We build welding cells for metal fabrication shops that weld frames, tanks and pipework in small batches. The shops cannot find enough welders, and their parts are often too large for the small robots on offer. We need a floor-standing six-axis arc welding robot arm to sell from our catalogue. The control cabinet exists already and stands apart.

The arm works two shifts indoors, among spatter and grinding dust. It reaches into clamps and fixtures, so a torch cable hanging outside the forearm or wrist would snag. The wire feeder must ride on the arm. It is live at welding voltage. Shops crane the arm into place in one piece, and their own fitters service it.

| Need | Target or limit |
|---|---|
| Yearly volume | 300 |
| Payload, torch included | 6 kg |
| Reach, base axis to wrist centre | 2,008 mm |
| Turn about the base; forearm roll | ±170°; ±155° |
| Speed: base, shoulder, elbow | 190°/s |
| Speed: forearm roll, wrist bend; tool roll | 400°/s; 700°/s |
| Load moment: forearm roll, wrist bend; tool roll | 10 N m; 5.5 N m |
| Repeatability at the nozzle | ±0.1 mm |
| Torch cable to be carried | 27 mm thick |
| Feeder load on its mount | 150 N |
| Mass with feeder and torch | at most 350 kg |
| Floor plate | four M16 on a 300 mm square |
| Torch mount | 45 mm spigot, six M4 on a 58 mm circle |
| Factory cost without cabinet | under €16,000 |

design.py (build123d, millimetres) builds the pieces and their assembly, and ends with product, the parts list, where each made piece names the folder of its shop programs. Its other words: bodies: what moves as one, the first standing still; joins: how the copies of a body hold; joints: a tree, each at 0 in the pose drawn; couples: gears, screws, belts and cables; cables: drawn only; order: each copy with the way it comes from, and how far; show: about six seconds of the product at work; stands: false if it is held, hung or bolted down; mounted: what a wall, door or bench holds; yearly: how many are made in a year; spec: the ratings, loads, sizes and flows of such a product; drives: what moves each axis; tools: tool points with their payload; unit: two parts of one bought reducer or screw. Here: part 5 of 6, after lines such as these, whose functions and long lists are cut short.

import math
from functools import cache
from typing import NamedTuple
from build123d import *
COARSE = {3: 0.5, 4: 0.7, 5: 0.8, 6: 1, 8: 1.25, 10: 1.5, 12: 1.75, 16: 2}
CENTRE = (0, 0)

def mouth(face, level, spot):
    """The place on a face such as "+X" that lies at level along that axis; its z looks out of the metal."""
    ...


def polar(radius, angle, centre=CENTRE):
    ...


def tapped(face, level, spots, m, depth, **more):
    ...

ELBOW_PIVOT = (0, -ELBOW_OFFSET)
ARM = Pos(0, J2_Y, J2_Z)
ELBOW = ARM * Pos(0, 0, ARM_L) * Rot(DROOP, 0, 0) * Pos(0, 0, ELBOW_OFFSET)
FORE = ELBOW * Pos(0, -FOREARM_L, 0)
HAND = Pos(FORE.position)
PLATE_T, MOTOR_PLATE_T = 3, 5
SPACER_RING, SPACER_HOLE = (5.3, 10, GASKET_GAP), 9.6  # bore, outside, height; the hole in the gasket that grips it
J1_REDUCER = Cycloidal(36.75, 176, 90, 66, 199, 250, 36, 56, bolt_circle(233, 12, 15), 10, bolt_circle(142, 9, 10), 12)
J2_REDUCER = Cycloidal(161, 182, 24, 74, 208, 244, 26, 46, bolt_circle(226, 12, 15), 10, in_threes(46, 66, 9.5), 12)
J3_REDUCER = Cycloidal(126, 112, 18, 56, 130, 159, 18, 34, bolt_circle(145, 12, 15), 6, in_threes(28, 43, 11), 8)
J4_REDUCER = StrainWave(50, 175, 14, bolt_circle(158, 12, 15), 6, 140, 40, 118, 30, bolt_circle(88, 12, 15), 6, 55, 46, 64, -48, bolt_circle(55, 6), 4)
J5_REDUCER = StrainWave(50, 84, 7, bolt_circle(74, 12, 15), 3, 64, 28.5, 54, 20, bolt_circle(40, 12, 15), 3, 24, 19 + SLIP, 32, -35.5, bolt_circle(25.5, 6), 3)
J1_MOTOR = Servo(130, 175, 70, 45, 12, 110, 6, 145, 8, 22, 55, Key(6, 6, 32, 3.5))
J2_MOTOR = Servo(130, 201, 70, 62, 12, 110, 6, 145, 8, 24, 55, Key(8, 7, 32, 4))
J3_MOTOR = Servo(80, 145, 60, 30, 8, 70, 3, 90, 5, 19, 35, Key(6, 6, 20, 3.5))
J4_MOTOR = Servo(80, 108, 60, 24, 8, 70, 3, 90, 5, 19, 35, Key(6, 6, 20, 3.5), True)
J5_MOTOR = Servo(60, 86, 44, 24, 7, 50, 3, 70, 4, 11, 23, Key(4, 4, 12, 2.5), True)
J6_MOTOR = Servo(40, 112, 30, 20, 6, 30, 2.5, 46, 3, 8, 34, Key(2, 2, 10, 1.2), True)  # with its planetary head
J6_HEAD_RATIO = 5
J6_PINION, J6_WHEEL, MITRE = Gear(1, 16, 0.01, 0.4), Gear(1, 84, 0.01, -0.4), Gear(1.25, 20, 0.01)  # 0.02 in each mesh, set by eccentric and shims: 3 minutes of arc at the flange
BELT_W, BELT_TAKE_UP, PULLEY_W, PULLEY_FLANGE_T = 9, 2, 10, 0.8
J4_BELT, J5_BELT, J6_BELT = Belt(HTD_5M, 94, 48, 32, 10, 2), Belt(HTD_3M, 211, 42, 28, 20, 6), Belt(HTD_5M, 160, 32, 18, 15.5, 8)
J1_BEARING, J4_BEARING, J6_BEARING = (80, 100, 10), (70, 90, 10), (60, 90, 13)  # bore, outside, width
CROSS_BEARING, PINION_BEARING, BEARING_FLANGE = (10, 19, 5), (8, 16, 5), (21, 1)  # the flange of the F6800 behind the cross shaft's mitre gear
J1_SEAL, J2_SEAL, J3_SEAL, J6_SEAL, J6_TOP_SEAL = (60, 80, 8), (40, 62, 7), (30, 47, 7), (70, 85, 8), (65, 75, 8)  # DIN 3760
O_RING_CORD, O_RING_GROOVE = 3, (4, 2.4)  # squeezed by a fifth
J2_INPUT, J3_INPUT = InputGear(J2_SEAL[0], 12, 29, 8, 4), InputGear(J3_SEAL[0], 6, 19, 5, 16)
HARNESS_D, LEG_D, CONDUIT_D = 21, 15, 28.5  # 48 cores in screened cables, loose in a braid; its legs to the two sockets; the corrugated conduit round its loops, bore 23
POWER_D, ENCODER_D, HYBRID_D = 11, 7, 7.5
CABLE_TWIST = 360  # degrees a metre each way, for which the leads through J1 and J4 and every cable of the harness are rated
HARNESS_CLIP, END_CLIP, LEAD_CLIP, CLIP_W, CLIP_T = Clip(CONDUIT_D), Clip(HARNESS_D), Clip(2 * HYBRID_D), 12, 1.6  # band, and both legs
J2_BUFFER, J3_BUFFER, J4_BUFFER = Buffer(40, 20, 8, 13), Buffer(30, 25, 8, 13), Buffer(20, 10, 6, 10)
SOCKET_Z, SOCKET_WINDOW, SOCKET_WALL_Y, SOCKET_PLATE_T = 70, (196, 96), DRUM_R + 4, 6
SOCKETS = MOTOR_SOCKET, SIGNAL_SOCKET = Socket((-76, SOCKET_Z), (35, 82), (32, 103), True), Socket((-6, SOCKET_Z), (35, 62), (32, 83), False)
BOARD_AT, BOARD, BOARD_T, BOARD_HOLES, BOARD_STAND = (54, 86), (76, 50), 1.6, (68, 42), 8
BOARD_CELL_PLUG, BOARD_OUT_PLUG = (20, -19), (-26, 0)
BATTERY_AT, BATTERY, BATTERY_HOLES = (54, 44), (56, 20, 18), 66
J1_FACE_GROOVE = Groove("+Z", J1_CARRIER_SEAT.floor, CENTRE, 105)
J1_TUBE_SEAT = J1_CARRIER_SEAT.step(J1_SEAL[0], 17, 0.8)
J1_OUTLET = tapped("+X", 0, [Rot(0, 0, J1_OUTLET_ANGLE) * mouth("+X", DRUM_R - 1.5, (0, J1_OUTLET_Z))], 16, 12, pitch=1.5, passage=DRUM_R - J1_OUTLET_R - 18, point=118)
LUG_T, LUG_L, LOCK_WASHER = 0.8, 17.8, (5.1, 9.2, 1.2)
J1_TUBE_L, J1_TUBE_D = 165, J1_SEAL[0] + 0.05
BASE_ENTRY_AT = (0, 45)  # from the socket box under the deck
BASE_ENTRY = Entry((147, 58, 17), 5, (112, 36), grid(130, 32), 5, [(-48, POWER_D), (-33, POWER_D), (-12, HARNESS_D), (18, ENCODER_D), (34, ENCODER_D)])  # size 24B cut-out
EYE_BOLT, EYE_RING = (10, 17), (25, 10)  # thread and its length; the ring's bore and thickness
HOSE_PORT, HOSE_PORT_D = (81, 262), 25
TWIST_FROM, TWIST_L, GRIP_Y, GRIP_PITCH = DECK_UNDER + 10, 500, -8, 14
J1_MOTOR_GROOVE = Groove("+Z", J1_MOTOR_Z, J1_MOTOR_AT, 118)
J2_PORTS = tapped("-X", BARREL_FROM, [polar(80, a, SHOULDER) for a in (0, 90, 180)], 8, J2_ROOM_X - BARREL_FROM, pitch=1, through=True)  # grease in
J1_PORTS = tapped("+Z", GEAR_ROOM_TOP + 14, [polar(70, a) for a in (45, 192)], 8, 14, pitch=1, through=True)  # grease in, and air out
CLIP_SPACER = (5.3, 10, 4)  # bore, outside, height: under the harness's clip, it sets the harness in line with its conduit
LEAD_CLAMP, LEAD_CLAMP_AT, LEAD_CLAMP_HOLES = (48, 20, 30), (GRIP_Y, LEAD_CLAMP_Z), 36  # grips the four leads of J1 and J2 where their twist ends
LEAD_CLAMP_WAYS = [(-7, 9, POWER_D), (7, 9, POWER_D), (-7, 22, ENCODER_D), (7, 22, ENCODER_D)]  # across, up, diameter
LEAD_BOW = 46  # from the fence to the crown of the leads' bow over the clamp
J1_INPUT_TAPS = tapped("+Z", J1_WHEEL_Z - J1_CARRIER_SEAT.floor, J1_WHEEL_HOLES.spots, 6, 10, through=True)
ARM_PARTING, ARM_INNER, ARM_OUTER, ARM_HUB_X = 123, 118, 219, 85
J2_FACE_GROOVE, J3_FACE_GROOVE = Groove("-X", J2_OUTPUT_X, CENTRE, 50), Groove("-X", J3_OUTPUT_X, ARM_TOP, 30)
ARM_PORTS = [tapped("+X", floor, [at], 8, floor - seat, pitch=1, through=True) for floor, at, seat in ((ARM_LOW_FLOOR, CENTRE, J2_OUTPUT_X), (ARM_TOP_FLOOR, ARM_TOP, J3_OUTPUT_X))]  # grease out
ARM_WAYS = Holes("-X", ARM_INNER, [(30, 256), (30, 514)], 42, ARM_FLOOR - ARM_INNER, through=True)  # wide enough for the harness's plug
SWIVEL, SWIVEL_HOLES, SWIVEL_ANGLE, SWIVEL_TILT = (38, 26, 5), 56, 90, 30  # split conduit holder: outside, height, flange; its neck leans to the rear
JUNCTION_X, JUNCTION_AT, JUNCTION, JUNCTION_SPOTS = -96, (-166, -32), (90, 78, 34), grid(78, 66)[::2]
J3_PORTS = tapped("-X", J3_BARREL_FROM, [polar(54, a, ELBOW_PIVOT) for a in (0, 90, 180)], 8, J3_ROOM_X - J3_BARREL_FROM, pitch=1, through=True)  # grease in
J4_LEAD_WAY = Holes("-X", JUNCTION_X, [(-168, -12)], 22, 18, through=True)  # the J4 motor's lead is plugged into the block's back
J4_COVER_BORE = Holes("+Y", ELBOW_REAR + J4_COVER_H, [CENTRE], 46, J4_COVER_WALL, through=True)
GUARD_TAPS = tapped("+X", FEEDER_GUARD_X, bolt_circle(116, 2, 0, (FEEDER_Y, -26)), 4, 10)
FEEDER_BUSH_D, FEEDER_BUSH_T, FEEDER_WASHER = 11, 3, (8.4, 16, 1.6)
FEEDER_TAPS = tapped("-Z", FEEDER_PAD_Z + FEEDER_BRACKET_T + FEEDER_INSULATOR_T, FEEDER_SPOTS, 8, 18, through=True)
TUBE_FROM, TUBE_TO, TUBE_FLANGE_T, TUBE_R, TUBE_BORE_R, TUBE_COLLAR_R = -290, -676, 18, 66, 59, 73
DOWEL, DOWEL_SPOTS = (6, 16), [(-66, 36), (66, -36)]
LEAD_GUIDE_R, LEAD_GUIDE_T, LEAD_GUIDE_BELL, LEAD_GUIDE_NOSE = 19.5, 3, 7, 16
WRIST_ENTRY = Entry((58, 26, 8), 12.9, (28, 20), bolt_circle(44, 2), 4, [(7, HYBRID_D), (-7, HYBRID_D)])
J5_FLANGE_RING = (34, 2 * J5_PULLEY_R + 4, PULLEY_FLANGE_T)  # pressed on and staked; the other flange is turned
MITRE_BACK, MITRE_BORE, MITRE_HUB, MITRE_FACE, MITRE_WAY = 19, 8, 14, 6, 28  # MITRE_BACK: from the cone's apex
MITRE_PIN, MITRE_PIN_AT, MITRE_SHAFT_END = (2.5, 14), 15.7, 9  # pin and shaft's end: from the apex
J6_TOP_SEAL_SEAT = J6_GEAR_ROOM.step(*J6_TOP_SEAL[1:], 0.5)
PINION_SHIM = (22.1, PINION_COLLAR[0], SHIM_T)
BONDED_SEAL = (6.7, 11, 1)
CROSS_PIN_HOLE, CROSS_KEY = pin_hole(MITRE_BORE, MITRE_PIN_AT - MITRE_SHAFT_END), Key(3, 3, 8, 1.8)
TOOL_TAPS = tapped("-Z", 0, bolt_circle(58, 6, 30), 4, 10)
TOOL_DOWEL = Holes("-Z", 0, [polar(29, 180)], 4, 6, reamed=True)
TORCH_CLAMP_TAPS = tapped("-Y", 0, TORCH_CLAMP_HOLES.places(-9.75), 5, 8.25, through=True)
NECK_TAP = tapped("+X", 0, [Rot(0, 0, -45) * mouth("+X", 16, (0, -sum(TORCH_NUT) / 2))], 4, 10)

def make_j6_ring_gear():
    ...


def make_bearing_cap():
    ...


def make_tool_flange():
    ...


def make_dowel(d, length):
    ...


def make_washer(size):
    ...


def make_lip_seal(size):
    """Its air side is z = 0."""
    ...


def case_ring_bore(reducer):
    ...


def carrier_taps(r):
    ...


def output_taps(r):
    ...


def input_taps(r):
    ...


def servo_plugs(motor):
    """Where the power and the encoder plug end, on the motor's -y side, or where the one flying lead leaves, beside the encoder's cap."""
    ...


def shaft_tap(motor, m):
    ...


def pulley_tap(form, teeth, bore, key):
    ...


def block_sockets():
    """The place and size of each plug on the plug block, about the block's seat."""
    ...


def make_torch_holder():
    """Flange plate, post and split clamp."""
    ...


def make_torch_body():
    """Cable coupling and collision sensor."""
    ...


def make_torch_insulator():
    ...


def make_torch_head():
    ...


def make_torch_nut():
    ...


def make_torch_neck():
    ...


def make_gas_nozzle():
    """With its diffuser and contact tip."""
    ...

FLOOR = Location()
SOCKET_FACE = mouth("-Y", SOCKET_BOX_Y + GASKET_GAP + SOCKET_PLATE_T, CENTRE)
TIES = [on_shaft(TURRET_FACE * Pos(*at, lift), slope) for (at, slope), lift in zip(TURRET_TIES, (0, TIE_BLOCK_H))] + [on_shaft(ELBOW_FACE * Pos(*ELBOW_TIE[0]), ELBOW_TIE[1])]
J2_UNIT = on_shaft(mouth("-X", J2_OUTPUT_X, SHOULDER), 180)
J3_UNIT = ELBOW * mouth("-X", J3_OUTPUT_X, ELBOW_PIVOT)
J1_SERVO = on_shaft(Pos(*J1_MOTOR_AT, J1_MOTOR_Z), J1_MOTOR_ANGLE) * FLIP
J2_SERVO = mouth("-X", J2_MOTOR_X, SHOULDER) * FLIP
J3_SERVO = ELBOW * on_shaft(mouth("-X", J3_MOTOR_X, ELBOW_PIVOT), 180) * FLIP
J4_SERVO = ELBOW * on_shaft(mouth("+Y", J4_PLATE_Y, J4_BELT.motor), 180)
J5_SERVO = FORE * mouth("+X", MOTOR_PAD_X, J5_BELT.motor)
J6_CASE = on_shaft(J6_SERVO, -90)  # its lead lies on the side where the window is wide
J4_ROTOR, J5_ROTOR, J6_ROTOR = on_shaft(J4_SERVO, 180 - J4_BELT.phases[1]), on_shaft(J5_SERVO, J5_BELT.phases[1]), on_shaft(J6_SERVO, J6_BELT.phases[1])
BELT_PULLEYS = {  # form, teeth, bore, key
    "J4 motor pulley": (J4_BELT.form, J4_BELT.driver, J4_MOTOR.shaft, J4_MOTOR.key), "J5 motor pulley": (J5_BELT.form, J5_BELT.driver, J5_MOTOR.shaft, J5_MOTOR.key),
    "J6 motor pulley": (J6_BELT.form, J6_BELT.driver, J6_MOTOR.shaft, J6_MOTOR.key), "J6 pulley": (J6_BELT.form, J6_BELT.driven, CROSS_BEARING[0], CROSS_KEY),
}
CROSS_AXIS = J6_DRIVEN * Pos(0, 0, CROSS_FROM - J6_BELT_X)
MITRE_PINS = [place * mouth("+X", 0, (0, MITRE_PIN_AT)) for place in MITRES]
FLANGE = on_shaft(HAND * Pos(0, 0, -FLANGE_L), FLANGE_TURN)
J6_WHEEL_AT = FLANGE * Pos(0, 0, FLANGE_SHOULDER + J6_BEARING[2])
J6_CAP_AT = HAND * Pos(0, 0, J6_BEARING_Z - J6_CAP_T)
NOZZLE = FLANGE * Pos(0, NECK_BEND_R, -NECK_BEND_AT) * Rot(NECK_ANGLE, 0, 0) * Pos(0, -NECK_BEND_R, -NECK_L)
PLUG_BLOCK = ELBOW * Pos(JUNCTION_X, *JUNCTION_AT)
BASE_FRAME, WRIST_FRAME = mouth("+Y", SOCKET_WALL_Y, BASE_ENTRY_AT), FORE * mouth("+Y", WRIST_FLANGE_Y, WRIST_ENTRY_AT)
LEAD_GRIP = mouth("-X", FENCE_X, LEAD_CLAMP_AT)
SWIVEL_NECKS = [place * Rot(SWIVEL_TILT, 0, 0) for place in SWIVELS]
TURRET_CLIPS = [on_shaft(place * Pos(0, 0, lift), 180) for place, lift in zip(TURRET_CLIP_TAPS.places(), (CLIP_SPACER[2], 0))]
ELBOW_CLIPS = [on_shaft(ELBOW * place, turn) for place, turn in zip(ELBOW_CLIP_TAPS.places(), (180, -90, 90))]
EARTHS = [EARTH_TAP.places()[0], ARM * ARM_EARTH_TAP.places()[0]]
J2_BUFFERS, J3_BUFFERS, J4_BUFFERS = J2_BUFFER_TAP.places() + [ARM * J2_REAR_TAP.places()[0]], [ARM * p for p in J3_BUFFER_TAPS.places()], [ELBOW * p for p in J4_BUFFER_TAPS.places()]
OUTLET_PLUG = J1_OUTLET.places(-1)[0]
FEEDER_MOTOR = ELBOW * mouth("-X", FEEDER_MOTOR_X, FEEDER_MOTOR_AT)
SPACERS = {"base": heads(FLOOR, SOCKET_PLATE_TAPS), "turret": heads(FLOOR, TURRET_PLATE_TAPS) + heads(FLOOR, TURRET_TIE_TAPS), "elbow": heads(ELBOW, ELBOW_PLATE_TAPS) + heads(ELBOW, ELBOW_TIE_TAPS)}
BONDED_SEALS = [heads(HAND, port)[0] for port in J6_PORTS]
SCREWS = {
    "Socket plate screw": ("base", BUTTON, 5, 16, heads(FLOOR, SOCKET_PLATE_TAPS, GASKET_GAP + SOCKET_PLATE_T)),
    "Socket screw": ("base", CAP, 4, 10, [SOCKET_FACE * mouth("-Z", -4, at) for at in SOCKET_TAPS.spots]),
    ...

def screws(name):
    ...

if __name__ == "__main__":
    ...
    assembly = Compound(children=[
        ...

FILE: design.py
        J6_CAP_AT * make_bearing_cap(),  # Bearing cap-1
        J6_CAP_AT * make_lip_seal(J6_SEAL),  # J6 seal-1
        HAND * mouth("-Z", J6_TOP_SEAL_SEAT.floor, CENTRE) * make_lip_seal(J6_TOP_SEAL),  # J6 top seal-1
        *[place * make_washer(BONDED_SEAL) for place in BONDED_SEALS],  # Bonded seal
        J6_WHEEL_AT * make_j6_ring_gear(),  # J6 ring gear-1
        FLANGE * make_tool_flange(),  # Tool flange-1

        FLANGE * TOOL_DOWEL.places(-TOOL_DOWEL.depth)[0] * make_dowel(TOOL_DOWEL.d, 2 * TOOL_DOWEL.depth),  # Tool dowel-1
        FLANGE * make_torch_holder(),  # Torch mount-1
        FLANGE * make_torch_body(),  # Torch body-1
        FLANGE * make_torch_insulator(),  # Torch insulator-1
        FLANGE * make_torch_head(),  # Torch head-1
        FLANGE * make_torch_nut(),  # Torch nut-1
        FLANGE * make_torch_neck(),  # Torch neck-1
        NOZZLE * make_gas_nozzle(),  # Gas nozzle-1

        *screws("Socket plate screw"),  # Socket plate screw
        *screws("Socket screw"),  # Socket screw
        *screws("Board screw"),  # Board screw
        *screws("Battery screw"),  # Battery screw
        *screws("Earth screw"),  # Earth screw
        *screws("Entry frame screw"),  # Entry frame screw
        *screws("J1 stop screw"),  # J1 stop screw
        *screws("J1 carrier screw"),  # J1 carrier screw
        *screws("J1 case screw"),  # J1 case screw
        *screws("J1 gear screw"),  # J1 gear screw
        *screws("J1 pinion screw"),  # J1 pinion screw
        *screws("J1 motor screw"),  # J1 motor screw
        *screws("Turret plate screw"),  # Turret plate screw
        *screws("Turret tie screw"),  # Turret tie screw
        *screws("Tie block screw"),  # Tie block screw
        *screws("Eye bar screw"),  # Eye bar screw
        *screws("Hose guide screw"),  # Hose guide screw
        *screws("Hose bracket screw"),  # Hose bracket screw
        *screws("End clip screw"),  # End clip screw
        *screws("Turret clip screw"),  # Turret clip screw
        *screws("Lead clamp screw"),  # Lead clamp screw
        *screws("J2 case screw"),  # J2 case screw
        *screws("J2 motor screw"),  # J2 motor screw
        *screws("J2 draw screw"),  # J2 draw screw
        *screws("J2 output screw"),  # J2 output screw
        *screws("J3 output screw"),  # J3 output screw
        *screws("Arm cover screw"),  # Arm cover screw
        *screws("Hose holder screw"),  # Hose holder screw
        *screws("Conduit holder screw"),  # Conduit holder screw
        *screws("Arm earth screw"),  # Arm earth screw
        *screws("Arm tooling screw"),  # Arm tooling screw
        *screws("J3 case screw"),  # J3 case screw
        *screws("J3 motor screw"),  # J3 motor screw
        *screws("J3 draw screw"),  # J3 draw screw
        *screws("J4 case screw"),  # J4 case screw
        *screws("J4 pulley screw"),  # J4 pulley screw
        *screws("J4 motor screw"),  # J4 motor screw
        *screws("J4 plate screw"),  # J4 plate screw
        *screws("J4 set screw"),  # J4 set screw
        *screws("Belt cover screw"),  # Belt cover screw
        *screws("Elbow plate screw"),  # Elbow plate screw
        *screws("Elbow tie screw"),  # Elbow tie screw
        *screws("Elbow clip screw"),  # Elbow clip screw
        *screws("Plug block screw"),  # Plug block screw
        *screws("Feeder bracket screw"),  # Feeder bracket screw
        *screws("Feeder screw"),  # Feeder screw
        *screws("Guard screw"),  # Guard screw
        *screws("J4 output screw"),  # J4 output screw
        *screws("Front guide screw"),  # Front guide screw
        *screws("Rear guide screw"),  # Rear guide screw
        *screws("Tube rear screw"),  # Tube rear screw
        *screws("Tube tab screw"),  # Tube tab screw
        *screws("Tube front screw"),  # Tube front screw
        *screws("Tube cover screw"),  # Tube cover screw
        *screws("J5 case screw"),  # J5 case screw
        *screws("J5 motor screw"),  # J5 motor screw
        *screws("J6 motor screw"),  # J6 motor screw
        *screws("J5 plate screw"),  # J5 plate screw
        *screws("J6 plate screw"),  # J6 plate screw
        *screws("Wrist cover screw"),  # Wrist cover screw
        *screws("Wrist entry screw"),  # Wrist entry screw
        *screws("Wrist tooling screw"),  # Wrist tooling screw
        *screws("J5 pulley screw"),  # J5 pulley screw
        *screws("J5 set screw"),  # J5 set screw
        *screws("J6 set screw"),  # J6 set screw
        *screws("J6 pulley screw"),  # J6 pulley screw
        *screws("Pinion sleeve screw"),  # Pinion sleeve screw
        *screws("J5 output screw"),  # J5 output screw
        *screws("Hub screw"),  # Hub screw
        *screws("Gear cap screw"),  # Gear cap screw
        *screws("Bearing cap screw"),  # Bearing cap screw
        *screws("J6 grease screw"),  # J6 grease screw
        *screws("Ring gear screw"),  # Ring gear screw
        *screws("Torch mount screw"),  # Torch mount screw
        *screws("Torch clamp screw"),  # Torch clamp screw
        *screws("Neck screw"),  # Neck screw
    ])


# ================================================================ product

def spot(frame, x=0, y=0, z=0):
    return [round(v, 2) for v in (frame * Pos(x, y, z)).position]


def way(frame, x=0, y=0, z=1):
    return [round(v, 5) for v in (frame * Pos(x, y, z)).position - frame.position]


def one(*names):
    return [f"{name}-1" for name in names]


def some(name, count):
    return [f"{name}-{k + 1}" for k in range(count)]


def shared_out(name, *sets):
    """The copies of one piece, as many for each set as it has places."""
    copies = iter(some(name, sum(map(len, sets))))
    return [[next(copies) for _ in places] for places in sets]


def made(name, material, finish):
    return {"folder": name.lower().replace(" ", "_"), "material": material, "finish": finish}


def bought(name, finish, material, grams, **more):
    return {"bought": name, "finish": finish, "material": material, "grams": grams, **more}


def female(*patterns):
    return [{"male": False, "d": h.d, "pitch": h.pitch, "from": spot(p), "to": spot(p, z=-h.depth)} for h in patterns for p in h.places()]


def male(d, length, pitch=0):
    return [{"male": True, "d": d, "pitch": pitch or COARSE[d], "from": [0, 0, 0], "to": [0, 0, -length]}]


SILVER, BLACK, BLUE, GREY = "#c4c5c9 paint", "#1b1b1d paint", "#2a3580 paint", "#55565a paint"
BLACKENED, RUBBER, PLASTIC, EARTH_WIRE = "blackened steel", "black rubber", "black plastic", "#9acd32 rubber"
CAST_ALLOY, BAR_ALLOY, SHEET_ALLOY = "aluminium A356", "aluminium 6061-T6", "aluminium 5052-H32"
GEAR_STEEL, SHEET_STEEL, PLATE_STEEL, STRONG_STEEL = "case-hardening steel 16MnCr5", "steel DC01", "mild steel S235", "structural steel S355"

# Before they are machined, the iron castings are stress relieved and the A356 ones brought to T6; the gears' teeth are honed
# after hardening. The process files have no such steps
MADE = {
    "Base": ("cast iron", BLACK), "Turret": ("cast iron", SILVER), "Lower arm": ("ductile iron", SILVER),
    "Elbow housing": (CAST_ALLOY, SILVER), "Forearm tube": (CAST_ALLOY, SILVER), "Wrist arm": (CAST_ALLOY, SILVER),
    "Wrist cover": (CAST_ALLOY, SILVER), "Wrist housing": (CAST_ALLOY, SILVER),
    "J4 adapter": (BAR_ALLOY, SILVER), "J5 adapter": ("steel C45", "steel"), "Bearing cap": (BAR_ALLOY, SILVER),
    "Tool flange": ("steel C45", BLACKENED), "Cable tube": ("steel C45", "steel"), "J4 sleeve": (BAR_ALLOY, "aluminium"),
    "J1 pinion": (GEAR_STEEL, "steel"), "J1 centre gear": (GEAR_STEEL, "steel"), "Pinion shaft": (GEAR_STEEL, "steel"), "J6 ring gear": (GEAR_STEEL, "steel"),
    "Cross shaft": ("steel C45", "steel"), "Pinion spacer": ("steel C45", "steel"), "Pinion sleeve": ("steel C45", "steel"),
    "J4 pulley": (BAR_ALLOY, "aluminium"), "J5 pulley": (BAR_ALLOY, "aluminium"),
    "J4 motor plate": (PLATE_STEEL, "zinc steel"), "J5 motor plate": (PLATE_STEEL, "zinc steel"), "J6 motor plate": (PLATE_STEEL, "zinc steel"),
    "Socket plate": (SHEET_ALLOY, "aluminium"), "Turret plate": (SHEET_STEEL, BLUE), "Elbow plate": (SHEET_STEEL, BLUE),
    "Arm cover": (SHEET_STEEL, SILVER), "Tube cover": (SHEET_ALLOY, SILVER), "Gear cap": (SHEET_ALLOY, SILVER),
    "Socket gasket": ("foam", RUBBER), "Turret gasket": ("foam", RUBBER), "Elbow gasket": ("foam", RUBBER),
    "Feeder bracket": (PLATE_STEEL, BLACK), "Hose guide": (STRONG_STEEL, BLACK), "Hose bracket": (STRONG_STEEL, GREY), "Hose stay": (STRONG_STEEL, BLACK),
    "Tie foot": (STRONG_STEEL, BLACK), "Tie tongue": (STRONG_STEEL, BLACK), "Tie block": (BAR_ALLOY, BLACK), "Eye bar": ("steel C45", BLACKENED),
    "Hose holder": ("PA12", PLASTIC), "J4 belt cover": ("ABS", "#c4c5c9 plastic"), "Battery board": ("FR4", "green"),
    "J1 stop bar": (STRONG_STEEL, BLACK), "Lead guide": ("acetal (POM)", PLASTIC), "Feeder insulator": ("phenolic laminate", PLASTIC),
    "Hub shim": ("stainless spring steel 301", "steel"),
}

J1_UNIT_NAME = "hollow cycloidal reducer 100C, 36.75 to 1, 980 N m, with main bearings"
J2_UNIT_NAME = "cycloidal reducer 110E, 161 to 1, 1078 N m, with main bearings and input gear"
J3_UNIT_NAME = "cycloidal reducer 42N, 126 to 1, 412 N m, with main bearings and input gear"
J4_UNIT_NAME = "strain wave reducer, hollow unit 40, 50 to 1, 137 N m, bore 46"
J5_UNIT_NAME = "strain wave reducer, hollow unit 17, 50 to 1, 16 N m, bore 19"
FEEDER_NAME = "four-roll wire feeder 24 V 100 W with encoder"
TORCH_NAME = "robot MIG torch 350 A, insulated from its mount to IEC 60974-7, with collision sensor and 22 degree neck"
SERVOS = {  # rating, grams of case and rotor, tapped holes of the shaft
    "J1": ("2 kW 6.4 N m", 5200, 1500, []), "J2": ("3 kW 9.6 N m, 6000 rpm at most", 7000, 2000, female(shaft_tap(J2_MOTOR, J2_INPUT.m))),
    "J3": ("1 kW 3.2 N m", 3000, 800, female(shaft_tap(J3_MOTOR, J3_INPUT.m))), "J4": ("750 W 2.39 N m", 2400, 600, []),
    "J5": ("200 W 0.64 N m", 1050, 250, []), "J6": (f"100 W 0.32 N m with {J6_HEAD_RATIO} to 1 planetary head", 800, 200, []),
}

BOUGHT = {
    "J1 reducer carrier": bought(J1_UNIT_NAME, "steel", "steel", 10500, threads=female(carrier_taps(J1_REDUCER))),
    "J1 reducer case": bought(J1_UNIT_NAME, "steel", "steel", 5300),
    "J1 reducer input": bought(J1_UNIT_NAME, "steel", "steel", 1500, threads=female(J1_INPUT_TAPS)),
    "J2 reducer carrier": bought(J2_UNIT_NAME, "steel", "steel", 11600, threads=female(carrier_taps(J2_REDUCER))),
    "J2 reducer case": bought(J2_UNIT_NAME, "steel", "steel", 5800),
    "J2 input gear": bought(J2_UNIT_NAME, "steel", "steel", 380),
    "J3 reducer carrier": bought(J3_UNIT_NAME, "steel", "steel", 4100, threads=female(carrier_taps(J3_REDUCER))),
    "J3 reducer case": bought(J3_UNIT_NAME, "steel", "steel", 2000),
    "J3 input gear": bought(J3_UNIT_NAME, "steel", "steel", 150),
    "J4 reducer housing": bought(J4_UNIT_NAME, "steel", "steel", 5236),
    "J4 reducer output": bought(J4_UNIT_NAME, "steel", "steel", 1540, threads=female(output_taps(J4_REDUCER))),
    "J4 wave generator": bought(J4_UNIT_NAME, "steel", "steel", 660, threads=female(input_taps(J4_REDUCER))),
    "J5 reducer housing": bought(J5_UNIT_NAME, "steel", "steel", 680),
    "J5 reducer output": bought(J5_UNIT_NAME, "steel", "steel", 200, threads=female(output_taps(J5_REDUCER))),
    "J5 wave generator": bought(J5_UNIT_NAME, "steel", "steel", 120, threads=female(input_taps(J5_REDUCER))),
    **{f"{axis} {part}": bought(f"AC servo motor 220 V {rating}, 24 V brake, 23 bit absolute encoder", finish, material, grams, threads=taps)
       for axis, (rating, case, rotor, shaft_taps) in SERVOS.items() for part, finish, material, grams, taps in (("motor", BLACK, "aluminium", case, []), ("rotor", "steel", "steel", rotor, shaft_taps))},
    **{f"{shaft} key": bought("parallel key DIN 6885 A {} x {} x {}".format(*key), "steel", "steel", round(key.width * key.height * key.length * 0.0075, 1))
       for shaft, key in (("J1", J1_MOTOR.key), ("J2", J2_MOTOR.key), ("J3", J3_MOTOR.key), ("J4", J4_MOTOR.key), ("J5", J5_MOTOR.key), ("J6", J6_MOTOR.key), ("Cross", CROSS_KEY))},
    **{f"{place} O-ring": {"bought": f"ORING {bore:g}x{O_RING_CORD}"}
       for place, bore in (("J1", case_ring_bore(J1_REDUCER)), ("J2", case_ring_bore(J2_REDUCER)), ("J3", case_ring_bore(J3_REDUCER)),
                           ("J1 face", J1_FACE_GROOVE.bore), ("J1 motor", J1_MOTOR_GROOVE.bore), ("J2 face", J2_FACE_GROOVE.bore), ("J3 face", J3_FACE_GROOVE.bore))},
    **{f"{place} seal": bought("shaft seal DIN 3760 {} x {} x {}, {}".format(*size, grade), RUBBER, f"rubber {grade}", grams)  # fluoro rubber where it runs at a motor's speed
       for place, size, grade, grams in (("J1", J1_SEAL, "NBR", 30), ("J2", J2_SEAL, "FKM", 20), ("J3", J3_SEAL, "FKM", 12), ("J6", J6_SEAL, "NBR", 24), ("J6 top", J6_TOP_SEAL, "NBR", 15))},
    "J4 V-ring": bought("V-ring VA 45, NBR", RUBBER, "rubber NBR", 4),
    "Bonded seal": bought("bonded seal M6, {} x {} x {}".format(*BONDED_SEAL), "zinc steel", "steel", 0.4),
    **{f"{axis} bearing {ring} ring": bought("{} {} x {} x {}".format(kind, *size), "steel", "steel", grams)
       for axis, kind, size, masses in (("J1", "ball bearing 6816", J1_BEARING, (63, 89)), ("J4", "ball bearing 6814-2RS", J4_BEARING, (56, 78)), ("J6", "crossed roller bearing", J6_BEARING, (127, 173)),
                                        ("Mitre", "flanged ball bearing F6800-2RS", CROSS_BEARING, (2, 4)))
       for ring, grams in zip(("inner", "outer"), masses)},
    **{f"{shaft} bearing {ring} ring": {"bought": f"BEARING {size}"} for shaft, size in (("Cross", 6800), ("Pinion", 688)) for ring in ("inner", "outer")},
    **{f"{axis} belt": bought(f"timing belt HTD {belt.teeth * belt.form.pitch}-{belt.form.pitch}M-{BELT_W}", RUBBER, "rubber", grams) for axis, belt, grams in (("J4", J4_BELT, 14), ("J5", J5_BELT, 14), ("J6", J6_BELT, 28))},
    **{name: bought(f"hubless flanged timing pulley HTD {form.pitch}M, {teeth} teeth, bore {bore} with keyway", "zinc steel", "steel", grams, threads=female(pulley_tap(form, teeth, bore, key)))
       for (name, (form, teeth, bore, key)), grams in zip(BELT_PULLEYS.items(), (140, 38, 43, 158))},

    "Mitre gear": bought(f"hardened and ground mitre gear, lapped in pairs, module {MITRE.module}, {MITRE.teeth} teeth, bore {MITRE_BORE} with pin hole", "steel", "steel", 17),
    "Pinion shim": bought("laminated peel shim {:g} x {:g} x {:g}".format(*PINION_SHIM), "steel", "steel", 0.2),
    "J5 pulley flange": bought(f"flange ring for a timing pulley HTD 3M, {J5_BELT.driven} teeth, bore {J5_FLANGE_RING[0]}", "zinc steel", "steel", 3),
    "Mitre pin": bought("spring pin ISO 8752 {} x {}".format(*MITRE_PIN), BLACKENED, "spring steel", 0.3),
    "Tube dowel": {"bought": "ISO2338 {}x{}".format(*DOWEL)},
    "Washer": {"bought": "ISO7089 M6"},
    "Feeder washer": {"bought": "ISO7089 M8"},
    "Feeder bush": bought(f"flanged insulating bush for M8, {FEEDER_BUSH_D} mm shank", PLASTIC, "PA6-GF30", 2),
    "Holder nut": {"bought": "ISO10511 M4"},
    "Guide nut": {"bought": "ISO10511 M4"},
    "Spacer ring": bought("aluminium spacer {} x {} x {}".format(*SPACER_RING), "aluminium", "aluminium", 0.3),
    "Clip spacer": bought("aluminium spacer {} x {} x {}".format(*CLIP_SPACER), "aluminium", "aluminium", 0.6),
    "Lock washer": bought("serrated lock washer DIN 6798 A for M5", "zinc steel", "spring steel", 0.3),
    "Earth lug": bought("ring terminal 4 to 6 mm2 for M5, bare", "tin", "copper", 1.5),
    **{name: bought(f"rubber-lined P-clip DIN 3016, {clip.bore:g} x {CLIP_W}", "zinc steel", "steel", grams) for name, clip, grams in (("Harness clip", HARNESS_CLIP, 14), ("Harness end clip", END_CLIP, 11), ("Lead clip", LEAD_CLIP, 8))},
    "Lead clamp": bought(f"split cable clamp block for two cables of {POWER_D} and two of {ENCODER_D} mm", PLASTIC, "PA6", 28),
    "Tube bush": bought("slit protective bush for a 52 mm tube", PLASTIC, "PA6", 9),
    "Conduit holder": bought(f"split swivel holder with gasket and grommet for corrugated conduit of {CONDUIT_D} mm", PLASTIC, "PA6", 29),
    "Base entry frame": bought("split cable entry frame, size 24, with gasket and five strain relief grommets, IP54", PLASTIC, "PA6", 130),
    "Wrist entry frame": bought("split cable entry plate with gasket and two strain relief grommets, IP54", PLASTIC, "PA6", 11),
    "Tool dowel": {"bought": f"ISO2338 {TOOL_DOWEL.d}x{2 * TOOL_DOWEL.depth}"},
    "Grease plug": bought("taper screw plug DIN 906 M8 x 1", "zinc steel", "steel", 2, threads=male(8, 8, 1)),
    "Outlet plug": bought("taper screw plug DIN 906 M16 x 1.5", "zinc steel", "steel", 10, threads=male(J1_OUTLET.d, 8, J1_OUTLET.pitch)),
    **{f"{axis} buffer": bought("{} buffer {} x {}, stud M{}".format(kind, *size), RUBBER, material, grams, threads=male(size.m, size.stud))
       for axis, kind, material, size, grams in (("J2", "rubber", "rubber", J2_BUFFER, 50), ("J3", "polyurethane 95 Shore A", "TPU", J3_BUFFER, 34), ("J4", "rubber", "rubber", J4_BUFFER, 9))},
    "Eye bolt": bought("eye bolt DIN 580 M10, 230 kg", BLACKENED, "steel", 93, threads=male(*EYE_BOLT)),
    "Hole plug": bought(f"rubber blanking cap for a {HOSE_PORT_D} mm hole in {PLATE_T} mm sheet", RUBBER, "rubber", 16),
    "Motor socket": bought("heavy-duty connector 16B, bulkhead housing IP65 with its flange gasket, two levers and keyed male insert, 40 contacts of 16 A and earth, 500 V", GREY, "aluminium", 230),
    "Signal socket": bought("heavy-duty connector 10B, bulkhead housing IP65 with its flange gasket, two levers and keyed female insert, 42 contacts of 10 A and earth, 250 V", GREY, "aluminium", 200),
    "Plug block": bought("motor plug block with gasket, keyed sockets and their plugs, 250 V 20 A", PLASTIC, "PA6", 380),
    "Standoff": bought(f"hexagon standoff M3 x {BOARD_STAND}, male and female", "brass", "brass", 2, threads=male(3, 6) + female(tapped("+Z", BOARD_STAND, [CENTRE], 3, 6))),
    "Battery": bought("encoder battery 3.6 V 2400 mAh, primary cell in a case with lead", PLASTIC, "ABS", 30),
    "Wire feeder": bought(FEEDER_NAME, BLACK, "aluminium", 4200, threads=female(FEEDER_TAPS, GUARD_TAPS)),
    "Feeder guard": bought(FEEDER_NAME, "#3c3d40 plastic", "PC", 33),
    "Torch mount": bought("torch mount for a 45 mm hollow flange, clamp 40", "#3c3d40 paint", "aluminium", 330, threads=female(TORCH_CLAMP_TAPS)),
    "Torch body": bought(TORCH_NAME, BLUE, "aluminium", 480),
    "Torch insulator": bought(TORCH_NAME, PLASTIC, "phenolic laminate", 15),
    "Torch head": bought(TORCH_NAME, "#85868a paint", "aluminium", 360),
    "Torch nut": bought(TORCH_NAME, BLUE, "aluminium", 40, threads=female(NECK_TAP)),
    "Torch neck": bought(TORCH_NAME, "chrome", "brass", 160),
    "Gas nozzle": bought(TORCH_NAME, "nickel", "copper", 170),
}
SCREW_FINISH = {**dict.fromkeys(("Tube rear screw", "J2 output screw", "J3 output screw"), "zinc flake steel"),
                **dict.fromkeys(("Arm cover screw", "Tube cover screw", "J6 grease screw", "Earth screw", "Arm earth screw"), "zinc steel")}

J1_PORT_PLUGS, J2_PORT_PLUGS, J3_PORT_PLUGS, ARM_PORT_PLUGS = shared_out("Grease plug", J1_PORTS.spots, J2_PORTS.spots, J3_PORTS.spots, ARM_PORTS)
SPACER_COPIES = dict(zip(SPACERS, shared_out("Spacer ring", *SPACERS.values())))

BODIES = {
    "base": one("Base", "Cable tube", "Tube bush", "J1 stop bar", "Outlet plug", "Base entry frame", "J1 face O-ring", "Earth lug", "Lock washer", "Socket gasket", "Socket plate", "Battery board", "Battery", "J1 reducer carrier")
            + one("Motor socket", "Signal socket") + some("Standoff", 4) + SPACER_COPIES["base"],
    "turret": one("Turret", "J1 reducer case", "J1 O-ring", "J1 bearing outer ring", "J1 seal", "J1 motor O-ring", "J1 motor", "Turret gasket", "Turret plate", "Hole plug", "Tie block",
                  "Eye bar", "Hose guide", "Hose bracket", "Lead clamp", "Clip spacer", "J2 buffer", "J2 reducer case", "J2 O-ring", "J2 seal", "J2 motor")
              + some("Eye bolt", 3) + one("Harness clip", "Harness end clip") + some("Tie foot", 2) + some("Tie tongue", 2) + J1_PORT_PLUGS + J2_PORT_PLUGS + SPACER_COPIES["turret"],
    "J1 input": one("J1 reducer input", "J1 centre gear", "J1 bearing inner ring"),
    "J1 rotor": one("J1 rotor", "J1 key", "J1 pinion"),
    "J2 rotor": one("J2 rotor", "J2 key", "J2 input gear"),
    "lower arm": one("Lower arm", "Arm cover", "J2 face O-ring", "J3 face O-ring", "J2 reducer carrier", "J3 reducer carrier") + some("Hose holder", 2) + some("Holder nut", 4)
                 + some("Conduit holder", 2) + some("J3 buffer", 2) + ["J2 buffer-2", "Earth lug-2", "Lock washer-2"] + ARM_PORT_PLUGS,
    "elbow": one("Elbow housing", "J3 reducer case", "J3 O-ring", "J3 seal", "J3 motor", "Elbow gasket", "Elbow plate", "Hose stay", "Plug block", "Lead clip", "Feeder bracket", "Feeder insulator", "Wire feeder",
                 "Feeder guard", "J4 reducer housing", "J4 bearing outer ring", "J4 motor plate", "J4 motor", "J4 belt", "J4 belt cover")
             + ["Tie foot-3", "Tie tongue-3", "Harness clip-2", "Harness end clip-2"] + J3_PORT_PLUGS + SPACER_COPIES["elbow"] + some("Washer", 5)
             + some("J4 buffer", 2) + some("Feeder bush", 4) + some("Feeder washer", 4) + ["Lead guide-2"] + some("Guide nut", 3),
    "J3 rotor": one("J3 rotor", "J3 key", "J3 input gear"),
    "J4 input": one("J4 wave generator", "J4 pulley", "J4 bearing inner ring"),
    "J4 rotor": one("J4 rotor", "J4 key", "J4 motor pulley"),
    "forearm": one("Forearm tube", "J4 reducer output", "J4 adapter", "J4 sleeve", "Lead guide", "J4 V-ring", "Wrist arm", "Wrist cover", "Wrist entry frame", "J5 reducer housing",
                   "J5 motor plate", "J5 motor", "J5 belt", "J6 motor plate", "J6 motor", "J6 belt") + some("Tube cover", 2) + some("Tube dowel", 4),
    "J5 input": one("J5 wave generator", "J5 pulley", "J5 pulley flange", "Cross bearing outer ring"),
    "J5 rotor": one("J5 rotor", "J5 key", "J5 motor pulley"),
    "J6 rotor": one("J6 rotor", "J6 key", "J6 motor pulley"),
    "wrist": one("Wrist housing", "J5 reducer output", "J5 adapter", "Mitre bearing outer ring", "Hub shim", "Gear cap", "Pinion sleeve", "Pinion shim", "J6 bearing outer ring", "Bearing cap",
                 "J6 seal", "J6 top seal") + some("Bonded seal", 2) + some("Pinion bearing outer ring", 2),
    "cross shaft": one("Cross shaft", "Cross key", "J6 pulley", "Mitre gear", "Mitre pin", "Cross bearing inner ring", "Mitre bearing inner ring"),
    "pinion shaft": one("Pinion shaft", "Pinion spacer") + ["Mitre gear-2", "Mitre pin-2"] + some("Pinion bearing inner ring", 2),
    "flange": one("Tool flange", "J6 bearing inner ring", "J6 ring gear", "Tool dowel", "Torch mount", "Torch body", "Torch insulator", "Torch head", "Torch nut", "Torch neck", "Gas nozzle"),
}
for name, (body, *_, places) in SCREWS.items():
    BODIES[body] += some(name, len(places))


def hinge(name, on, moves, frame, axis=(0, 0, 1), **more):
    return {"name": name, "type": "hinge", "on": on, "moves": moves, "at": spot(frame), "axis": way(frame, *axis), **more}


def put(copies, frame, direction, travel):
    return {"put": copies, "from": way(frame, *direction), "travel": travel}


def group(name, *steps):
    return {"group": name, "steps": [step for entry in steps for step in (entry if isinstance(entry, list) else [entry])]}


def first(*names):
    return {"put": one(*names)}


def screw_in(*names):
    """A step for each direction in which screws of these names are driven."""
    steps = {}
    for name in names:
        *_, length, places = SCREWS[name]
        for copy, place in zip(some(name, len(places)), places):
            steps.setdefault((name, *(round(v, 2) for v in way(place))), put([], place, UPWARD, length + 2))["put"].append(copy)
    return list(steps.values())


def from_aside(name):
    """Screws between the tube's two flanges come in from its side."""
    *_, length, places = SCREWS[name]
    return [{"put": [copy], "path": [way(place, z=length + TUBE_FLANGE_T), [math.copysign(200, place.position.X), 0, 0]]} for copy, place in zip(some(name, len(places)), places)]


RIGHT, LEFT, BACK, FRONT, UPWARD, DOWNWARD = (1, 0, 0), (-1, 0, 0), (0, 1, 0), (0, -1, 0), (0, 0, 1), (0, 0, -1)


def rings(bearing, k=1):
    return [f"{bearing} bearing {ring} ring-{k}" for ring in ("inner", "outer")]


def main_drive(axis, unit, servo):
    """The reducer with its O-ring, and the motor with its input gear."""
    return (group(f"{axis} reducer", first(f"{axis} reducer case", f"{axis} reducer carrier"), put(one(f"{axis} O-ring"), unit, UPWARD, 30)),
            group(f"{axis} motor", first(f"{axis} motor", f"{axis} rotor"), put(one(f"{axis} key"), servo, RIGHT, 10), put(one(f"{axis} input gear"), servo, UPWARD, 50), screw_in(f"{axis} draw screw")))


def belt_motor(axis, rotor):
    return group(f"{axis} motor", first(f"{axis} motor plate"), put(one(f"{axis} motor", f"{axis} rotor"), rotor, DOWNWARD, 40), screw_in(f"{axis} motor screw"),
                 put(one(f"{axis} key"), rotor, RIGHT, 10), put(one(f"{axis} motor pulley"), rotor, UPWARD, 25), screw_in(f"{axis} set screw"))


def belt_on(axis):
    return {"put": one(f"{axis} belt"), "in_place": "wound"}  # slipped over the pulleys with the motor slid in, and tensioned by sliding it back


def each(copies, places, travel):
    """Each copy comes in along its own axis."""
    return [put([copy], place, UPWARD, travel) for copy, place in zip(copies, places)]


def tie(k):
    return group(f"tie {k}", {"put": [f"Tie foot-{k}"]}, put([f"Tie tongue-{k}"], TIES[k - 1], UPWARD, 5))


J2_GROUPS, J3_GROUPS = main_drive("J2", J2_UNIT, J2_SERVO), main_drive("J3", J3_UNIT, J3_SERVO)

ORDER = group(
    "robot", first("Base"), put(one("Cable tube"), FLOOR, UPWARD, 90), put(one("J1 face O-ring"), FLOOR, UPWARD, 170), put(one("J1 stop bar"), FLOOR, UPWARD, 30), screw_in("J1 stop screw"),
    put(one("Outlet plug"), OUTLET_PLUG, UPWARD, 12), put(one("Tube bush"), FLOOR, UPWARD, 20),
    group("J1 reducer", first("J1 reducer case", "J1 reducer carrier", "J1 reducer input"), put(one("J1 O-ring"), FLOOR, UPWARD, 30),
          put(one("J1 centre gear"), FLOOR, UPWARD, 10), screw_in("J1 gear screw"), put(rings("J1"), FLOOR, UPWARD, 15)),
    group("turret", first("Turret"), put(one("J1 seal"), FLOOR, DOWNWARD, 80), put(["@J1 reducer"], FLOOR, DOWNWARD, 70), screw_in("J1 case screw")),
    put(["@turret"], FLOOR, UPWARD, 160), screw_in("J1 carrier screw"), put(J1_PORT_PLUGS + one("J1 motor O-ring"), FLOOR, UPWARD, 10),
    group("J1 motor", first("J1 motor", "J1 rotor"), put(one("J1 key"), J1_SERVO, RIGHT, 10), put(one("J1 pinion"), FLOOR, DOWNWARD, 45), screw_in("J1 pinion screw")),
    put(["@J1 motor"], FLOOR, UPWARD, 70), screw_in("J1 motor screw"),

    put(one("J2 seal"), FLOOR, LEFT, 30), J2_GROUPS[0], put(["@J2 reducer"], FLOOR, RIGHT, 50), screw_in("J2 case screw"),
    group("lower arm", first("Lower arm"), put(one("J2 face O-ring", "J3 face O-ring"), FLOOR, LEFT, 35), each(["J2 buffer-2"], J2_BUFFERS[1:], 15), each(some("J3 buffer", 2), J3_BUFFERS, 12),
          put(ARM_PORT_PLUGS, FLOOR, RIGHT, 10), screw_in("Arm tooling screw")),
    put(["@lower arm"], FLOOR, RIGHT, 40), screw_in("J2 output screw"), put(J2_PORT_PLUGS, FLOOR, LEFT, 10),
    J2_GROUPS[1], put(["@J2 motor"], FLOOR, LEFT, 100), screw_in("J2 motor screw"),

    group("J4 pulley", first("J4 pulley"), put(rings("J4"), ELBOW, FRONT, 90)), belt_motor("J4", J4_ROTOR), J3_GROUPS[0],
    group("elbow", first("Elbow housing"), put(one("J3 seal"), ELBOW, LEFT, 20), put(["@J3 reducer"], ELBOW, RIGHT, 45), screw_in("J3 case screw"),
          put(one("J4 reducer housing", "J4 reducer output", "J4 wave generator"), ELBOW, FRONT, 80), screw_in("J4 case screw"),
          put(["@J4 pulley"], ELBOW, BACK, 90), screw_in("J4 pulley screw"), put(["@J4 motor"], ELBOW, BACK, 135), screw_in("J4 plate screw"),
          belt_on("J4"), put(J3_PORT_PLUGS, ELBOW, LEFT, 10), each(some("J4 buffer", 2), J4_BUFFERS, 12)),
    put(["@elbow"], FLOOR, LEFT, 20), screw_in("J3 output screw"), J3_GROUPS[1], put(["@J3 motor"], FLOOR, LEFT, 60), screw_in("J3 motor screw"),

    group("J4 adapter", first("J4 adapter"), put(one("J4 sleeve"), ELBOW, FRONT, 225), put(one("Lead guide"), ELBOW, FRONT, 20), screw_in("Front guide screw")),
    put(["@J4 adapter"], ELBOW, FRONT, 205), screw_in("J4 output screw"), put(one("J4 V-ring"), ELBOW, BACK, 20),
    group("belt cover", first("J4 belt cover"), put(["Lead guide-2"], ELBOW, BACK, 20), screw_in("Rear guide screw"), put(some("Guide nut", 3), ELBOW, FRONT, 45)),
    put(["@belt cover"], ELBOW, BACK, 45), put(some("Washer", 5), ELBOW, BACK, 40), screw_in("Belt cover screw"),
    group("tube", first("Forearm tube"), put(some("Tube dowel", 2), ELBOW, BACK, 12)), put(["@tube"], ELBOW, FRONT, 12), from_aside("Tube rear screw"), from_aside("Tube tab screw"),

    group("cross shaft", first("J5 adapter"), put(rings("Mitre"), HAND, LEFT, 10), put(one("Cross shaft"), HAND, RIGHT, 20),
          put(one("Mitre gear"), HAND, LEFT, 15), put(one("Mitre pin"), MITRE_PINS[0], UPWARD, 16)),
    group("pinion shaft", first("Pinion sleeve"), put(rings("Pinion"), HAND, DOWNWARD, 8), put(one("Pinion spacer"), HAND, UPWARD, 34), put(rings("Pinion", 2), HAND, UPWARD, 8),
          put(one("Pinion shaft"), HAND, DOWNWARD, 50), put(["Mitre gear-2"], HAND, UPWARD, 15), put(["Mitre pin-2"], MITRE_PINS[1], UPWARD, 16)),
    group("bearing cap", first("Bearing cap"), put(one("J6 seal"), HAND, DOWNWARD, 12)),
    group("flange", first("Tool flange"), put(one("Tool dowel"), HAND, DOWNWARD, 10), put(["@bearing cap"], HAND, UPWARD, 35), put(rings("J6"), HAND, UPWARD, 25),
          put(one("J6 ring gear"), HAND, UPWARD, 12), screw_in("Ring gear screw")),
    group("hand", first("Wrist housing"), put(one("J6 top seal"), HAND, DOWNWARD, 45), put(one("Pinion shim"), HAND, UPWARD, 75), put(["@pinion shaft"], HAND, UPWARD, 120),
          put(["@flange"], HAND, DOWNWARD, 45), each(some("Bonded seal", 2), BONDED_SEALS, 5), screw_in("Bearing cap screw", "Pinion sleeve screw", "J6 grease screw"),
          put(one("Gear cap"), HAND, UPWARD, 5), screw_in("Gear cap screw")),
    belt_motor("J5", J5_ROTOR), belt_motor("J6", J6_ROTOR), group("J5 pulley", first("J5 pulley"), put(one("J5 pulley flange"), FORE, LEFT, 5)),
    group("wrist", first("Wrist arm"), put(some("Tube dowel", 4)[2:], FORE, BACK, 12), screw_in("Wrist tooling screw"),
          put(one("J5 reducer housing", "J5 reducer output", "J5 wave generator"), FORE, LEFT, 55), screw_in("J5 case screw"),
          put(["@cross shaft"], FORE, LEFT, 80), screw_in("J5 output screw"), put(rings("Cross"), FORE, RIGHT, 25), put(["@J5 pulley"], FORE, RIGHT, 30), screw_in("J5 pulley screw"),
          put(one("Cross key"), CROSS_AXIS, RIGHT, 6), put(one("J6 pulley"), FORE, RIGHT, 15), screw_in("J6 pulley screw"),
          put(one("Hub shim"), FORE, LEFT, 15), put(["@hand"], FORE, LEFT, 35), screw_in("Hub screw"),
          put(["@J5 motor"], FORE, RIGHT, 130), screw_in("J5 plate screw"), put(["@J6 motor"], FORE, RIGHT, 150), screw_in("J6 plate screw"), belt_on("J5"), belt_on("J6"),
          put(one("Wrist entry frame"), FORE, BACK, 10), screw_in("Wrist entry screw")),
    put(["@wrist"], FORE, FRONT, 16), from_aside("Tube front screw"), put(one("Wrist cover"), FORE, RIGHT, 25), screw_in("Wrist cover screw"),
    put(some("Tube cover", 2), ELBOW, RIGHT, 20), screw_in("Tube cover screw"),

    {"put": one("Base entry frame"), "path": [[0, 30, 0], [0, 0, SOCKET_Z - BASE_ENTRY_AT[1]], [0, 110, 0]]}, put(one("Earth lug"), FLOOR, BACK, 140), put(one("Lock washer"), FLOOR, BACK, 140), screw_in("Entry frame screw", "Earth screw"),
    put(one("Clip spacer"), FLOOR, RIGHT, 10), put(one("Harness clip", "Harness end clip"), FLOOR, RIGHT, 10), put(one("Lead clamp"), FLOOR, LEFT, 10), screw_in("End clip screw", "Turret clip screw", "Lead clamp screw"),
    put(some("Conduit holder", 2), FLOOR, LEFT, 10), screw_in("Conduit holder screw"),
    put(["Earth lug-2"], FLOOR, RIGHT, 90), put(["Lock washer-2"], FLOOR, RIGHT, 90), screw_in("Arm earth screw"),
    put(["Harness clip-2", "Harness end clip-2", "Lead clip-1", "Plug block-1"], ELBOW, LEFT, 12), screw_in("Elbow clip screw", "Plug block screw"),
    group("socket plate", first("Socket plate"), put(one("Motor socket", "Signal socket"), FLOOR, BACK, 20), screw_in("Socket screw"), put(some("Standoff", 4), FLOOR, FRONT, 8),
          put(one("Battery board"), FLOOR, FRONT, 5), screw_in("Board screw"), put(one("Battery"), FLOOR, FRONT, 5), screw_in("Battery screw")),
    put(one("Socket gasket"), FLOOR, BACK, 5), put(SPACER_COPIES["base"], FLOOR, BACK, 5), put(["@socket plate"], FLOOR, BACK, 25), screw_in("Socket plate screw"),

    group("arm cover", first("Arm cover"), put(some("Hose holder", 2), FLOOR, RIGHT, 5), screw_in("Hose holder screw"), put(some("Holder nut", 4), FLOOR, LEFT, 10)),
    put(["@arm cover"], FLOOR, RIGHT, 12), screw_in("Arm cover screw"),
    put(one("Turret gasket"), FLOOR, RIGHT, 60), put(SPACER_COPIES["turret"], FLOOR, RIGHT, 5), put(one("Turret plate"), FLOOR, RIGHT, 60), screw_in("Turret plate screw"),
    put(one("Hole plug", "Tie block"), FLOOR, RIGHT, 10),
    tie(1), put(["@tie 1"], FLOOR, RIGHT, 5), tie(2), put(["@tie 2"], FLOOR, RIGHT, 5), screw_in("Turret tie screw", "Tie block screw"),
    put(one("Eye bar", "Hose guide"), FLOOR, UPWARD, 10), put(one("Hose bracket"), FLOOR, LEFT, 80), screw_in("Eye bar screw", "Hose guide screw", "Hose bracket screw"),
    put(some("Eye bolt", 3), FLOOR, UPWARD, 20), put(one("J2 buffer"), FLOOR, FRONT, 15),
    put(one("Elbow gasket"), FLOOR, RIGHT, 5), put(SPACER_COPIES["elbow"], FLOOR, RIGHT, 5), put(one("Elbow plate"), FLOOR, RIGHT, 5), screw_in("Elbow plate screw"),
    tie(3), put(["@tie 3"], FLOOR, RIGHT, 5), put(one("Hose stay"), FLOOR, RIGHT, 5), screw_in("Elbow tie screw"),

    group("feeder", first("Feeder bracket"), put(one("Feeder insulator"), ELBOW, UPWARD, 5), put(one("Wire feeder", "Feeder guard"), ELBOW, UPWARD, 10),
          put(some("Feeder bush", 4), ELBOW, DOWNWARD, 10), put(some("Feeder washer", 4), ELBOW, DOWNWARD, 5), screw_in("Feeder screw", "Guard screw")),
    put(["@feeder"], ELBOW, UPWARD, 10), screw_in("Feeder bracket screw"),
    put(one("Torch mount"), FLOOR, DOWNWARD, 10), put(some("Torch mount screw", len(TOOL_TAPS.spots)), FLOOR, DOWNWARD, 20),
    put(one("Torch body", "Torch insulator", "Torch head", "Torch nut", "Torch neck", "Gas nozzle"), FLOOR, DOWNWARD, 70), screw_in("Torch clamp screw", "Neck screw"),
)["steps"]


def run(body, frame, *points):
    """Points of a cable on one body, each as (place, direction)."""
    return [[body, spot(frame, *at), way(frame, *heading)] for at, heading in points]


def cable(d, *runs, finish=RUBBER):
    return {"d": d, "finish": finish, "through": [point for stretch in runs for point in stretch]}


def torsion_cable(d, *runs):
    return {"bought": f"screened PUR robot cable, rated for continuous torsion of +/-{CABLE_TWIST} degrees a metre", **cable(d, *runs)}


INSERT_Y, BOARD_TOP = SOCKET_FACE.position.Y - 16, SOCKET_PLATE_T + BOARD_STAND + BOARD_T


def to_frame(lane, socket, z):
    """From a socket to its grommet in the base's entry frame."""
    return (run("base", FLOOR, ((socket.at[0], INSERT_Y, z), FRONT))
            + run("base", BASE_FRAME, ((BASE_ENTRY.lanes[lane][0], 0, BASE_ENTRY.size[2]), DOWNWARD)))


def riser(lane, x, y):
    """From the frame under the deck and up the J1 tube. From the deck to its grip on the fence it stands upright, greased and free to twist."""
    across, d = BASE_ENTRY.lanes[lane]
    bend = 3.5 * d
    return (run("base", BASE_FRAME, *(((across, 0, z), DOWNWARD) for z in (BASE_ENTRY.size[2], -28)))
            + run("base", FLOOR, ((x, y + bend, TWIST_FROM - bend), FRONT), ((x, y, TWIST_FROM), UPWARD), ((x, y, J1_TUBE_SEAT.floor + J1_TUBE_L + 6), UPWARD)))


def motor_lead(lane, socket, z, x, y):
    return to_frame(lane, socket, z) + riser(lane, x, y)[1:]


def clamped(k):
    """Up through the lead clamp, and over in a half circle, away from the fence."""
    x, z, _ = LEAD_CLAMP_WAYS[k]
    end, bend = LEAD_CLAMP[1] / 2, LEAD_BOW - z
    return run("turret", LEAD_GRIP, ((x, end, z), FRONT), ((x, -end, z), FRONT), ((x, -end - bend, LEAD_BOW), UPWARD), ((x, -end, LEAD_BOW + bend), BACK))


def clipped(body, place, clip, way, aside=0):
    return run(body, place, *(((aside - clip.reach, y * way * CLIP_W, clip.radius), (0, way, 0)) for y in (-1, 1)))


def plugged(k, heading=UPWARD):
    place, (_, reach) = block_sockets()[k]
    return run("elbow", PLUG_BLOCK * place, ((0, 0, reach), heading))


def wrist_way(k, side):
    """From the plug block through its clip, over both guides of the J4 sleeve and along the tube, where it is free to twist, to the wrist's entry frame."""
    x, wall, lane = side * (HYBRID_D + 0.3) / 2, HYBRID_D / 2 + 0.75 - LEAD_GUIDE_R, WRIST_ENTRY.lanes[k][0]
    return (plugged(k + 1) + run("elbow", ELBOW, ((-78, -138 + 18 * k, -142 + 10 * k), (0.9, 0.4, 0))) + clipped("elbow", ELBOW_CLIPS[2], LEAD_CLIP, -1, side * HYBRID_D / 2)
            + run("elbow", ELBOW, ((5 + x, -12 + x, -51), UPWARD), ((x, -52, wall), FRONT), ((x, J4_COVER_BORE.level - LEAD_GUIDE_NOSE, wall), FRONT))
            + run("forearm", ELBOW, ((x, TUBE_FROM - 10, wall), FRONT), ((x - 42, -480, 12), (0, -1, 0.2)))
            + run("forearm", WRIST_FRAME, ((lane, 0, WRIST_ENTRY.size[2] + 6), DOWNWARD), ((lane, 0, -36), DOWNWARD)))


J1_PLUGS, J2_PLUGS, J3_PLUGS = (servo_plugs(motor) for motor in (J1_MOTOR, J2_MOTOR, J3_MOTOR))
# The shoulder's loop, 800 mm free, arches over the barrel as J2 turns forward
J2_LOOP = (clipped("turret", TURRET_CLIPS[1], HARNESS_CLIP, -1)
           + run("lower arm", ARM, ((40, 266, 218), (-0.1, 1, 0)), ((30, 376, 316), UPWARD), ((36, 288, 404), (0.1, -1, 0)), ((48, 200, 338), (0.1, -0.3, -1)), ((50, 122, 260), (0, -1, -0.2)))
           + run("lower arm", SWIVEL_NECKS[0], ((0, 0, SWIVEL[1]), DOWNWARD)))
J3_LOOP = (run("lower arm", SWIVEL_NECKS[1], ((0, 0, SWIVEL[1]), UPWARD)) + run("lower arm", ARM, ((36, 140, 546), (-0.25, 0.8, 0.55)))  # it lies round the J3 motor, inside the feeder's sweep
           + run("elbow", ELBOW, ((8, *polar(160, -48, ELBOW_PIVOT)), (-0.1, 0, 1))) + clipped("elbow", ELBOW_CLIPS[0], HARNESS_CLIP, 1))
ARM_BEND = 70
IN_ARM = (run("lower arm", SWIVEL_NECKS[0], ((0, 0, 0), DOWNWARD), ((-ARM_BEND, 0, -ARM_BEND), LEFT))
          + run("lower arm", SWIVEL_NECKS[1], ((ARM_BEND, 0, -ARM_BEND), LEFT), ((0, 0, 0), UPWARD)))

# Supply: the controller's cabinet (3.8 kVA) holds the six servo drivers, the 24 V supply and the two-channel stop circuit,
# which removes the drivers' torque and drops all brakes. Its cables end at the two sockets.
#   Motor socket, 16 A a contact: 220 V three-phase from a driver each (rated/peak): J1 11/33 A and J2 17/47 A (three contacts a phase, 2.5 mm2),
#     J3 6/18 A (two, 1.5 mm2), J4 4.2/13 A (one, 0.75 mm2), J5 1.6/5 A, J6 1.1/3.3 A (one, 0.5 mm2); brakes 24 V, 3.3 A in all, an output each and one return: 40 contacts.
#   Signal socket, 10 A a contact: six serial encoders with their battery lines (24), their 5 V 1.2 A supply (4), feeder 24 V 5 A (2) with its encoder (4), gas valve 24 V (2),
#     and the torch's collision sensor (4), whose two channels open the stop circuit: 40 contacts. The battery board's 3.6 V keeps the encoders' turn counts.
#   Earth: from the motor socket to the base's own screw, and by a core of the harness to the lower arm's. An earth core in each power cable bonds its motor's frame, and by that the link
#   J1 and J2: a power and brake cable and an encoder cable each. J3 to J6, feeder, valve and sensor: the arm harness, with a leg from each socket, to the plug block on the elbow,
#     then a power and an encoder cable to J3, and one hybrid cable each to J4, J5, J6 and the feeder, which hands on the valve's and the sensor's cores to the torch cable.
#   Every lead is a finished loom: its plug passes the windows, the J1 tube and the J4 sleeve, and the frames, holders and clamps are split.
# The welding package (current, gas, wire and the torch cable) comes with the welding source and is not fitted: its way is
# hose guide, holders, stay, feeder, J4 sleeve, tube and the hollow flange.
CABLES = [
    torsion_cable(HARNESS_D, riser(2, 5, -11), clipped("turret", TURRET_CLIPS[0], END_CLIP, -1)[:1], J2_LOOP, IN_ARM, J3_LOOP,
                  clipped("elbow", ELBOW_CLIPS[1], END_CLIP, -1), run("elbow", ELBOW, ((-60, -144, -184), (-0.72, -0.7, -0.02))), plugged(0, DOWNWARD)),
    cable(LEG_D, to_frame(2, MOTOR_SOCKET, 42)), cable(LEG_D, to_frame(2, SIGNAL_SOCKET, 52)),
    cable(CONDUIT_D, J2_LOOP), cable(CONDUIT_D, J3_LOOP),
    torsion_cable(POWER_D, motor_lead(1, MOTOR_SOCKET, 92, -1, 5), clamped(1), run("turret", FLOOR, ((-104, -18, 440), DOWNWARD)), run("turret", J1_SERVO, ((-17, J1_PLUGS[0][1] + 10, J1_PLUGS[0][2]), RIGHT))),
    torsion_cable(POWER_D, motor_lead(0, MOTOR_SOCKET, 70, -13, -6), clamped(0), run("turret", FLOOR, ((-120, -70, 486), (-0.5, -0.3, -0.8))), run("turret", J2_SERVO, ((17, J2_PLUGS[0][1] + 10, J2_PLUGS[0][2]), LEFT))),
    torsion_cable(ENCODER_D, motor_lead(4, SIGNAL_SOCKET, 80, -6, 15), clamped(3), run("turret", FLOOR, ((-70, 18, 550), (-1, 0.2, -0.6)), ((-160, 22, 474), (-0.2, 0.2, -1))), run("turret", J1_SERVO, (J1_PLUGS[1], BACK))),
    torsion_cable(ENCODER_D, motor_lead(3, SIGNAL_SOCKET, 68, -15, 9), clamped(2), run("turret", FLOOR, ((-60, -50, 564), (-1, -0.7, -0.6)), ((-130, -76, 536), (-1, -0.2, -0.4)), ((-228, -92, 466), (-0.5, -0.6, -0.6))), run("turret", J2_SERVO, ((13, J2_PLUGS[1][1] + 6, J2_PLUGS[1][2]), LEFT))),
    cable(9, plugged(4), run("elbow", J3_SERVO, (J3_PLUGS[0], BACK))),
    cable(ENCODER_D, plugged(5), run("elbow", J3_SERVO, (J3_PLUGS[1], BACK))),
    cable(HYBRID_D, run("elbow", ELBOW, ((JUNCTION_X, *J4_LEAD_WAY.spots[0]), RIGHT), ((-50, -168, -36), (0.7, 0, -0.7)), ((0, -168, -56), RIGHT), ((84, -170, -46), RIGHT), ((122, -218, -58), FRONT), ((128, -242, -35), (0.2, 0, 1))),
          run("elbow", J4_SERVO, (servo_plugs(J4_MOTOR)[0], UPWARD))),
    torsion_cable(HYBRID_D, wrist_way(0, 1), run("forearm", FORE, ((3, 274, 55), (0, -1, 0.4))), run("forearm", J5_SERVO, (servo_plugs(J5_MOTOR)[0], UPWARD))),
    torsion_cable(HYBRID_D, wrist_way(1, -1), run("forearm", FORE, ((-12, 281, 39), FRONT), ((-16, 255, 64), (-0.2, 0, 1)), ((-21, 281, 90), BACK)), run("forearm", J6_CASE, (servo_plugs(J6_MOTOR)[0], UPWARD))),
    cable(HYBRID_D, plugged(3), run("elbow", ELBOW, ((-70, 20, -98), (0.2, 1, -0.2)), ((-58, 100, -104), BACK)), run("elbow", FEEDER_MOTOR, ((0, 72, 22), FRONT))),

    cable(4, run("base", SOCKET_FACE, ((BOARD_AT[0] + BOARD_OUT_PLUG[0], BOARD_AT[1], BOARD_TOP), UPWARD), ((11, 90, 33), (-1, 0.2, 0)), ((SIGNAL_SOCKET.at[0], 94, 16), DOWNWARD))),
    *(cable(1.5, run("base", SOCKET_FACE, ((BATTERY_AT[0] + x, BATTERY_AT[1], SOCKET_PLATE_T + BATTERY[2]), UPWARD), ((BOARD_AT[0] + x, BOARD_AT[1] + BOARD_CELL_PLUG[1], BOARD_TOP), DOWNWARD)), finish=finish)
      for x, finish in ((BOARD_CELL_PLUG[0], "red rubber"), (BOARD_CELL_PLUG[0] + 2.5, RUBBER))),
    cable(3.5, run("base", SOCKET_FACE, ((MOTOR_SOCKET.at[0] + 8, 105, 16), UPWARD)), run("base", EARTHS[0], ((LUG_L, 0, 2.5), LEFT)), finish=EARTH_WIRE),
    cable(3.5, run("lower arm", ARM, ((ARM_INNER, ARM_WAYS.spots[0][0], ARM_WAYS.spots[0][1] - 12), RIGHT), ((152, 30, 232), (0.2, 0, -1))), run("lower arm", EARTHS[1], ((LUG_L, 0, 2.5), LEFT)), finish=EARTH_WIRE),
]

SEAM = [(28, 36, -51, -8, 31, -33), (20, 29, -41, -11, 27, -26), (11, 24, -35, -13, 24, -18)]
ROUND_PIPE = [(-31, -2, -5, 19, 4, -97), (-29, 16, -25, 13, 19, -44), (-20, 24, -35, 0, 26, 0), (-11, 16, -25, -13, 19, 44), (-9, -2, -5, -19, 4, 97)]


def move(pose, seconds, **more):
    return {"move": {f"J{k + 1}": angle for k, angle in enumerate(pose)}, "seconds": seconds, **more}


product = {
    "name": "Six-axis arc welding robot, 6 kg, 2008 mm",
    "yearly": 300,
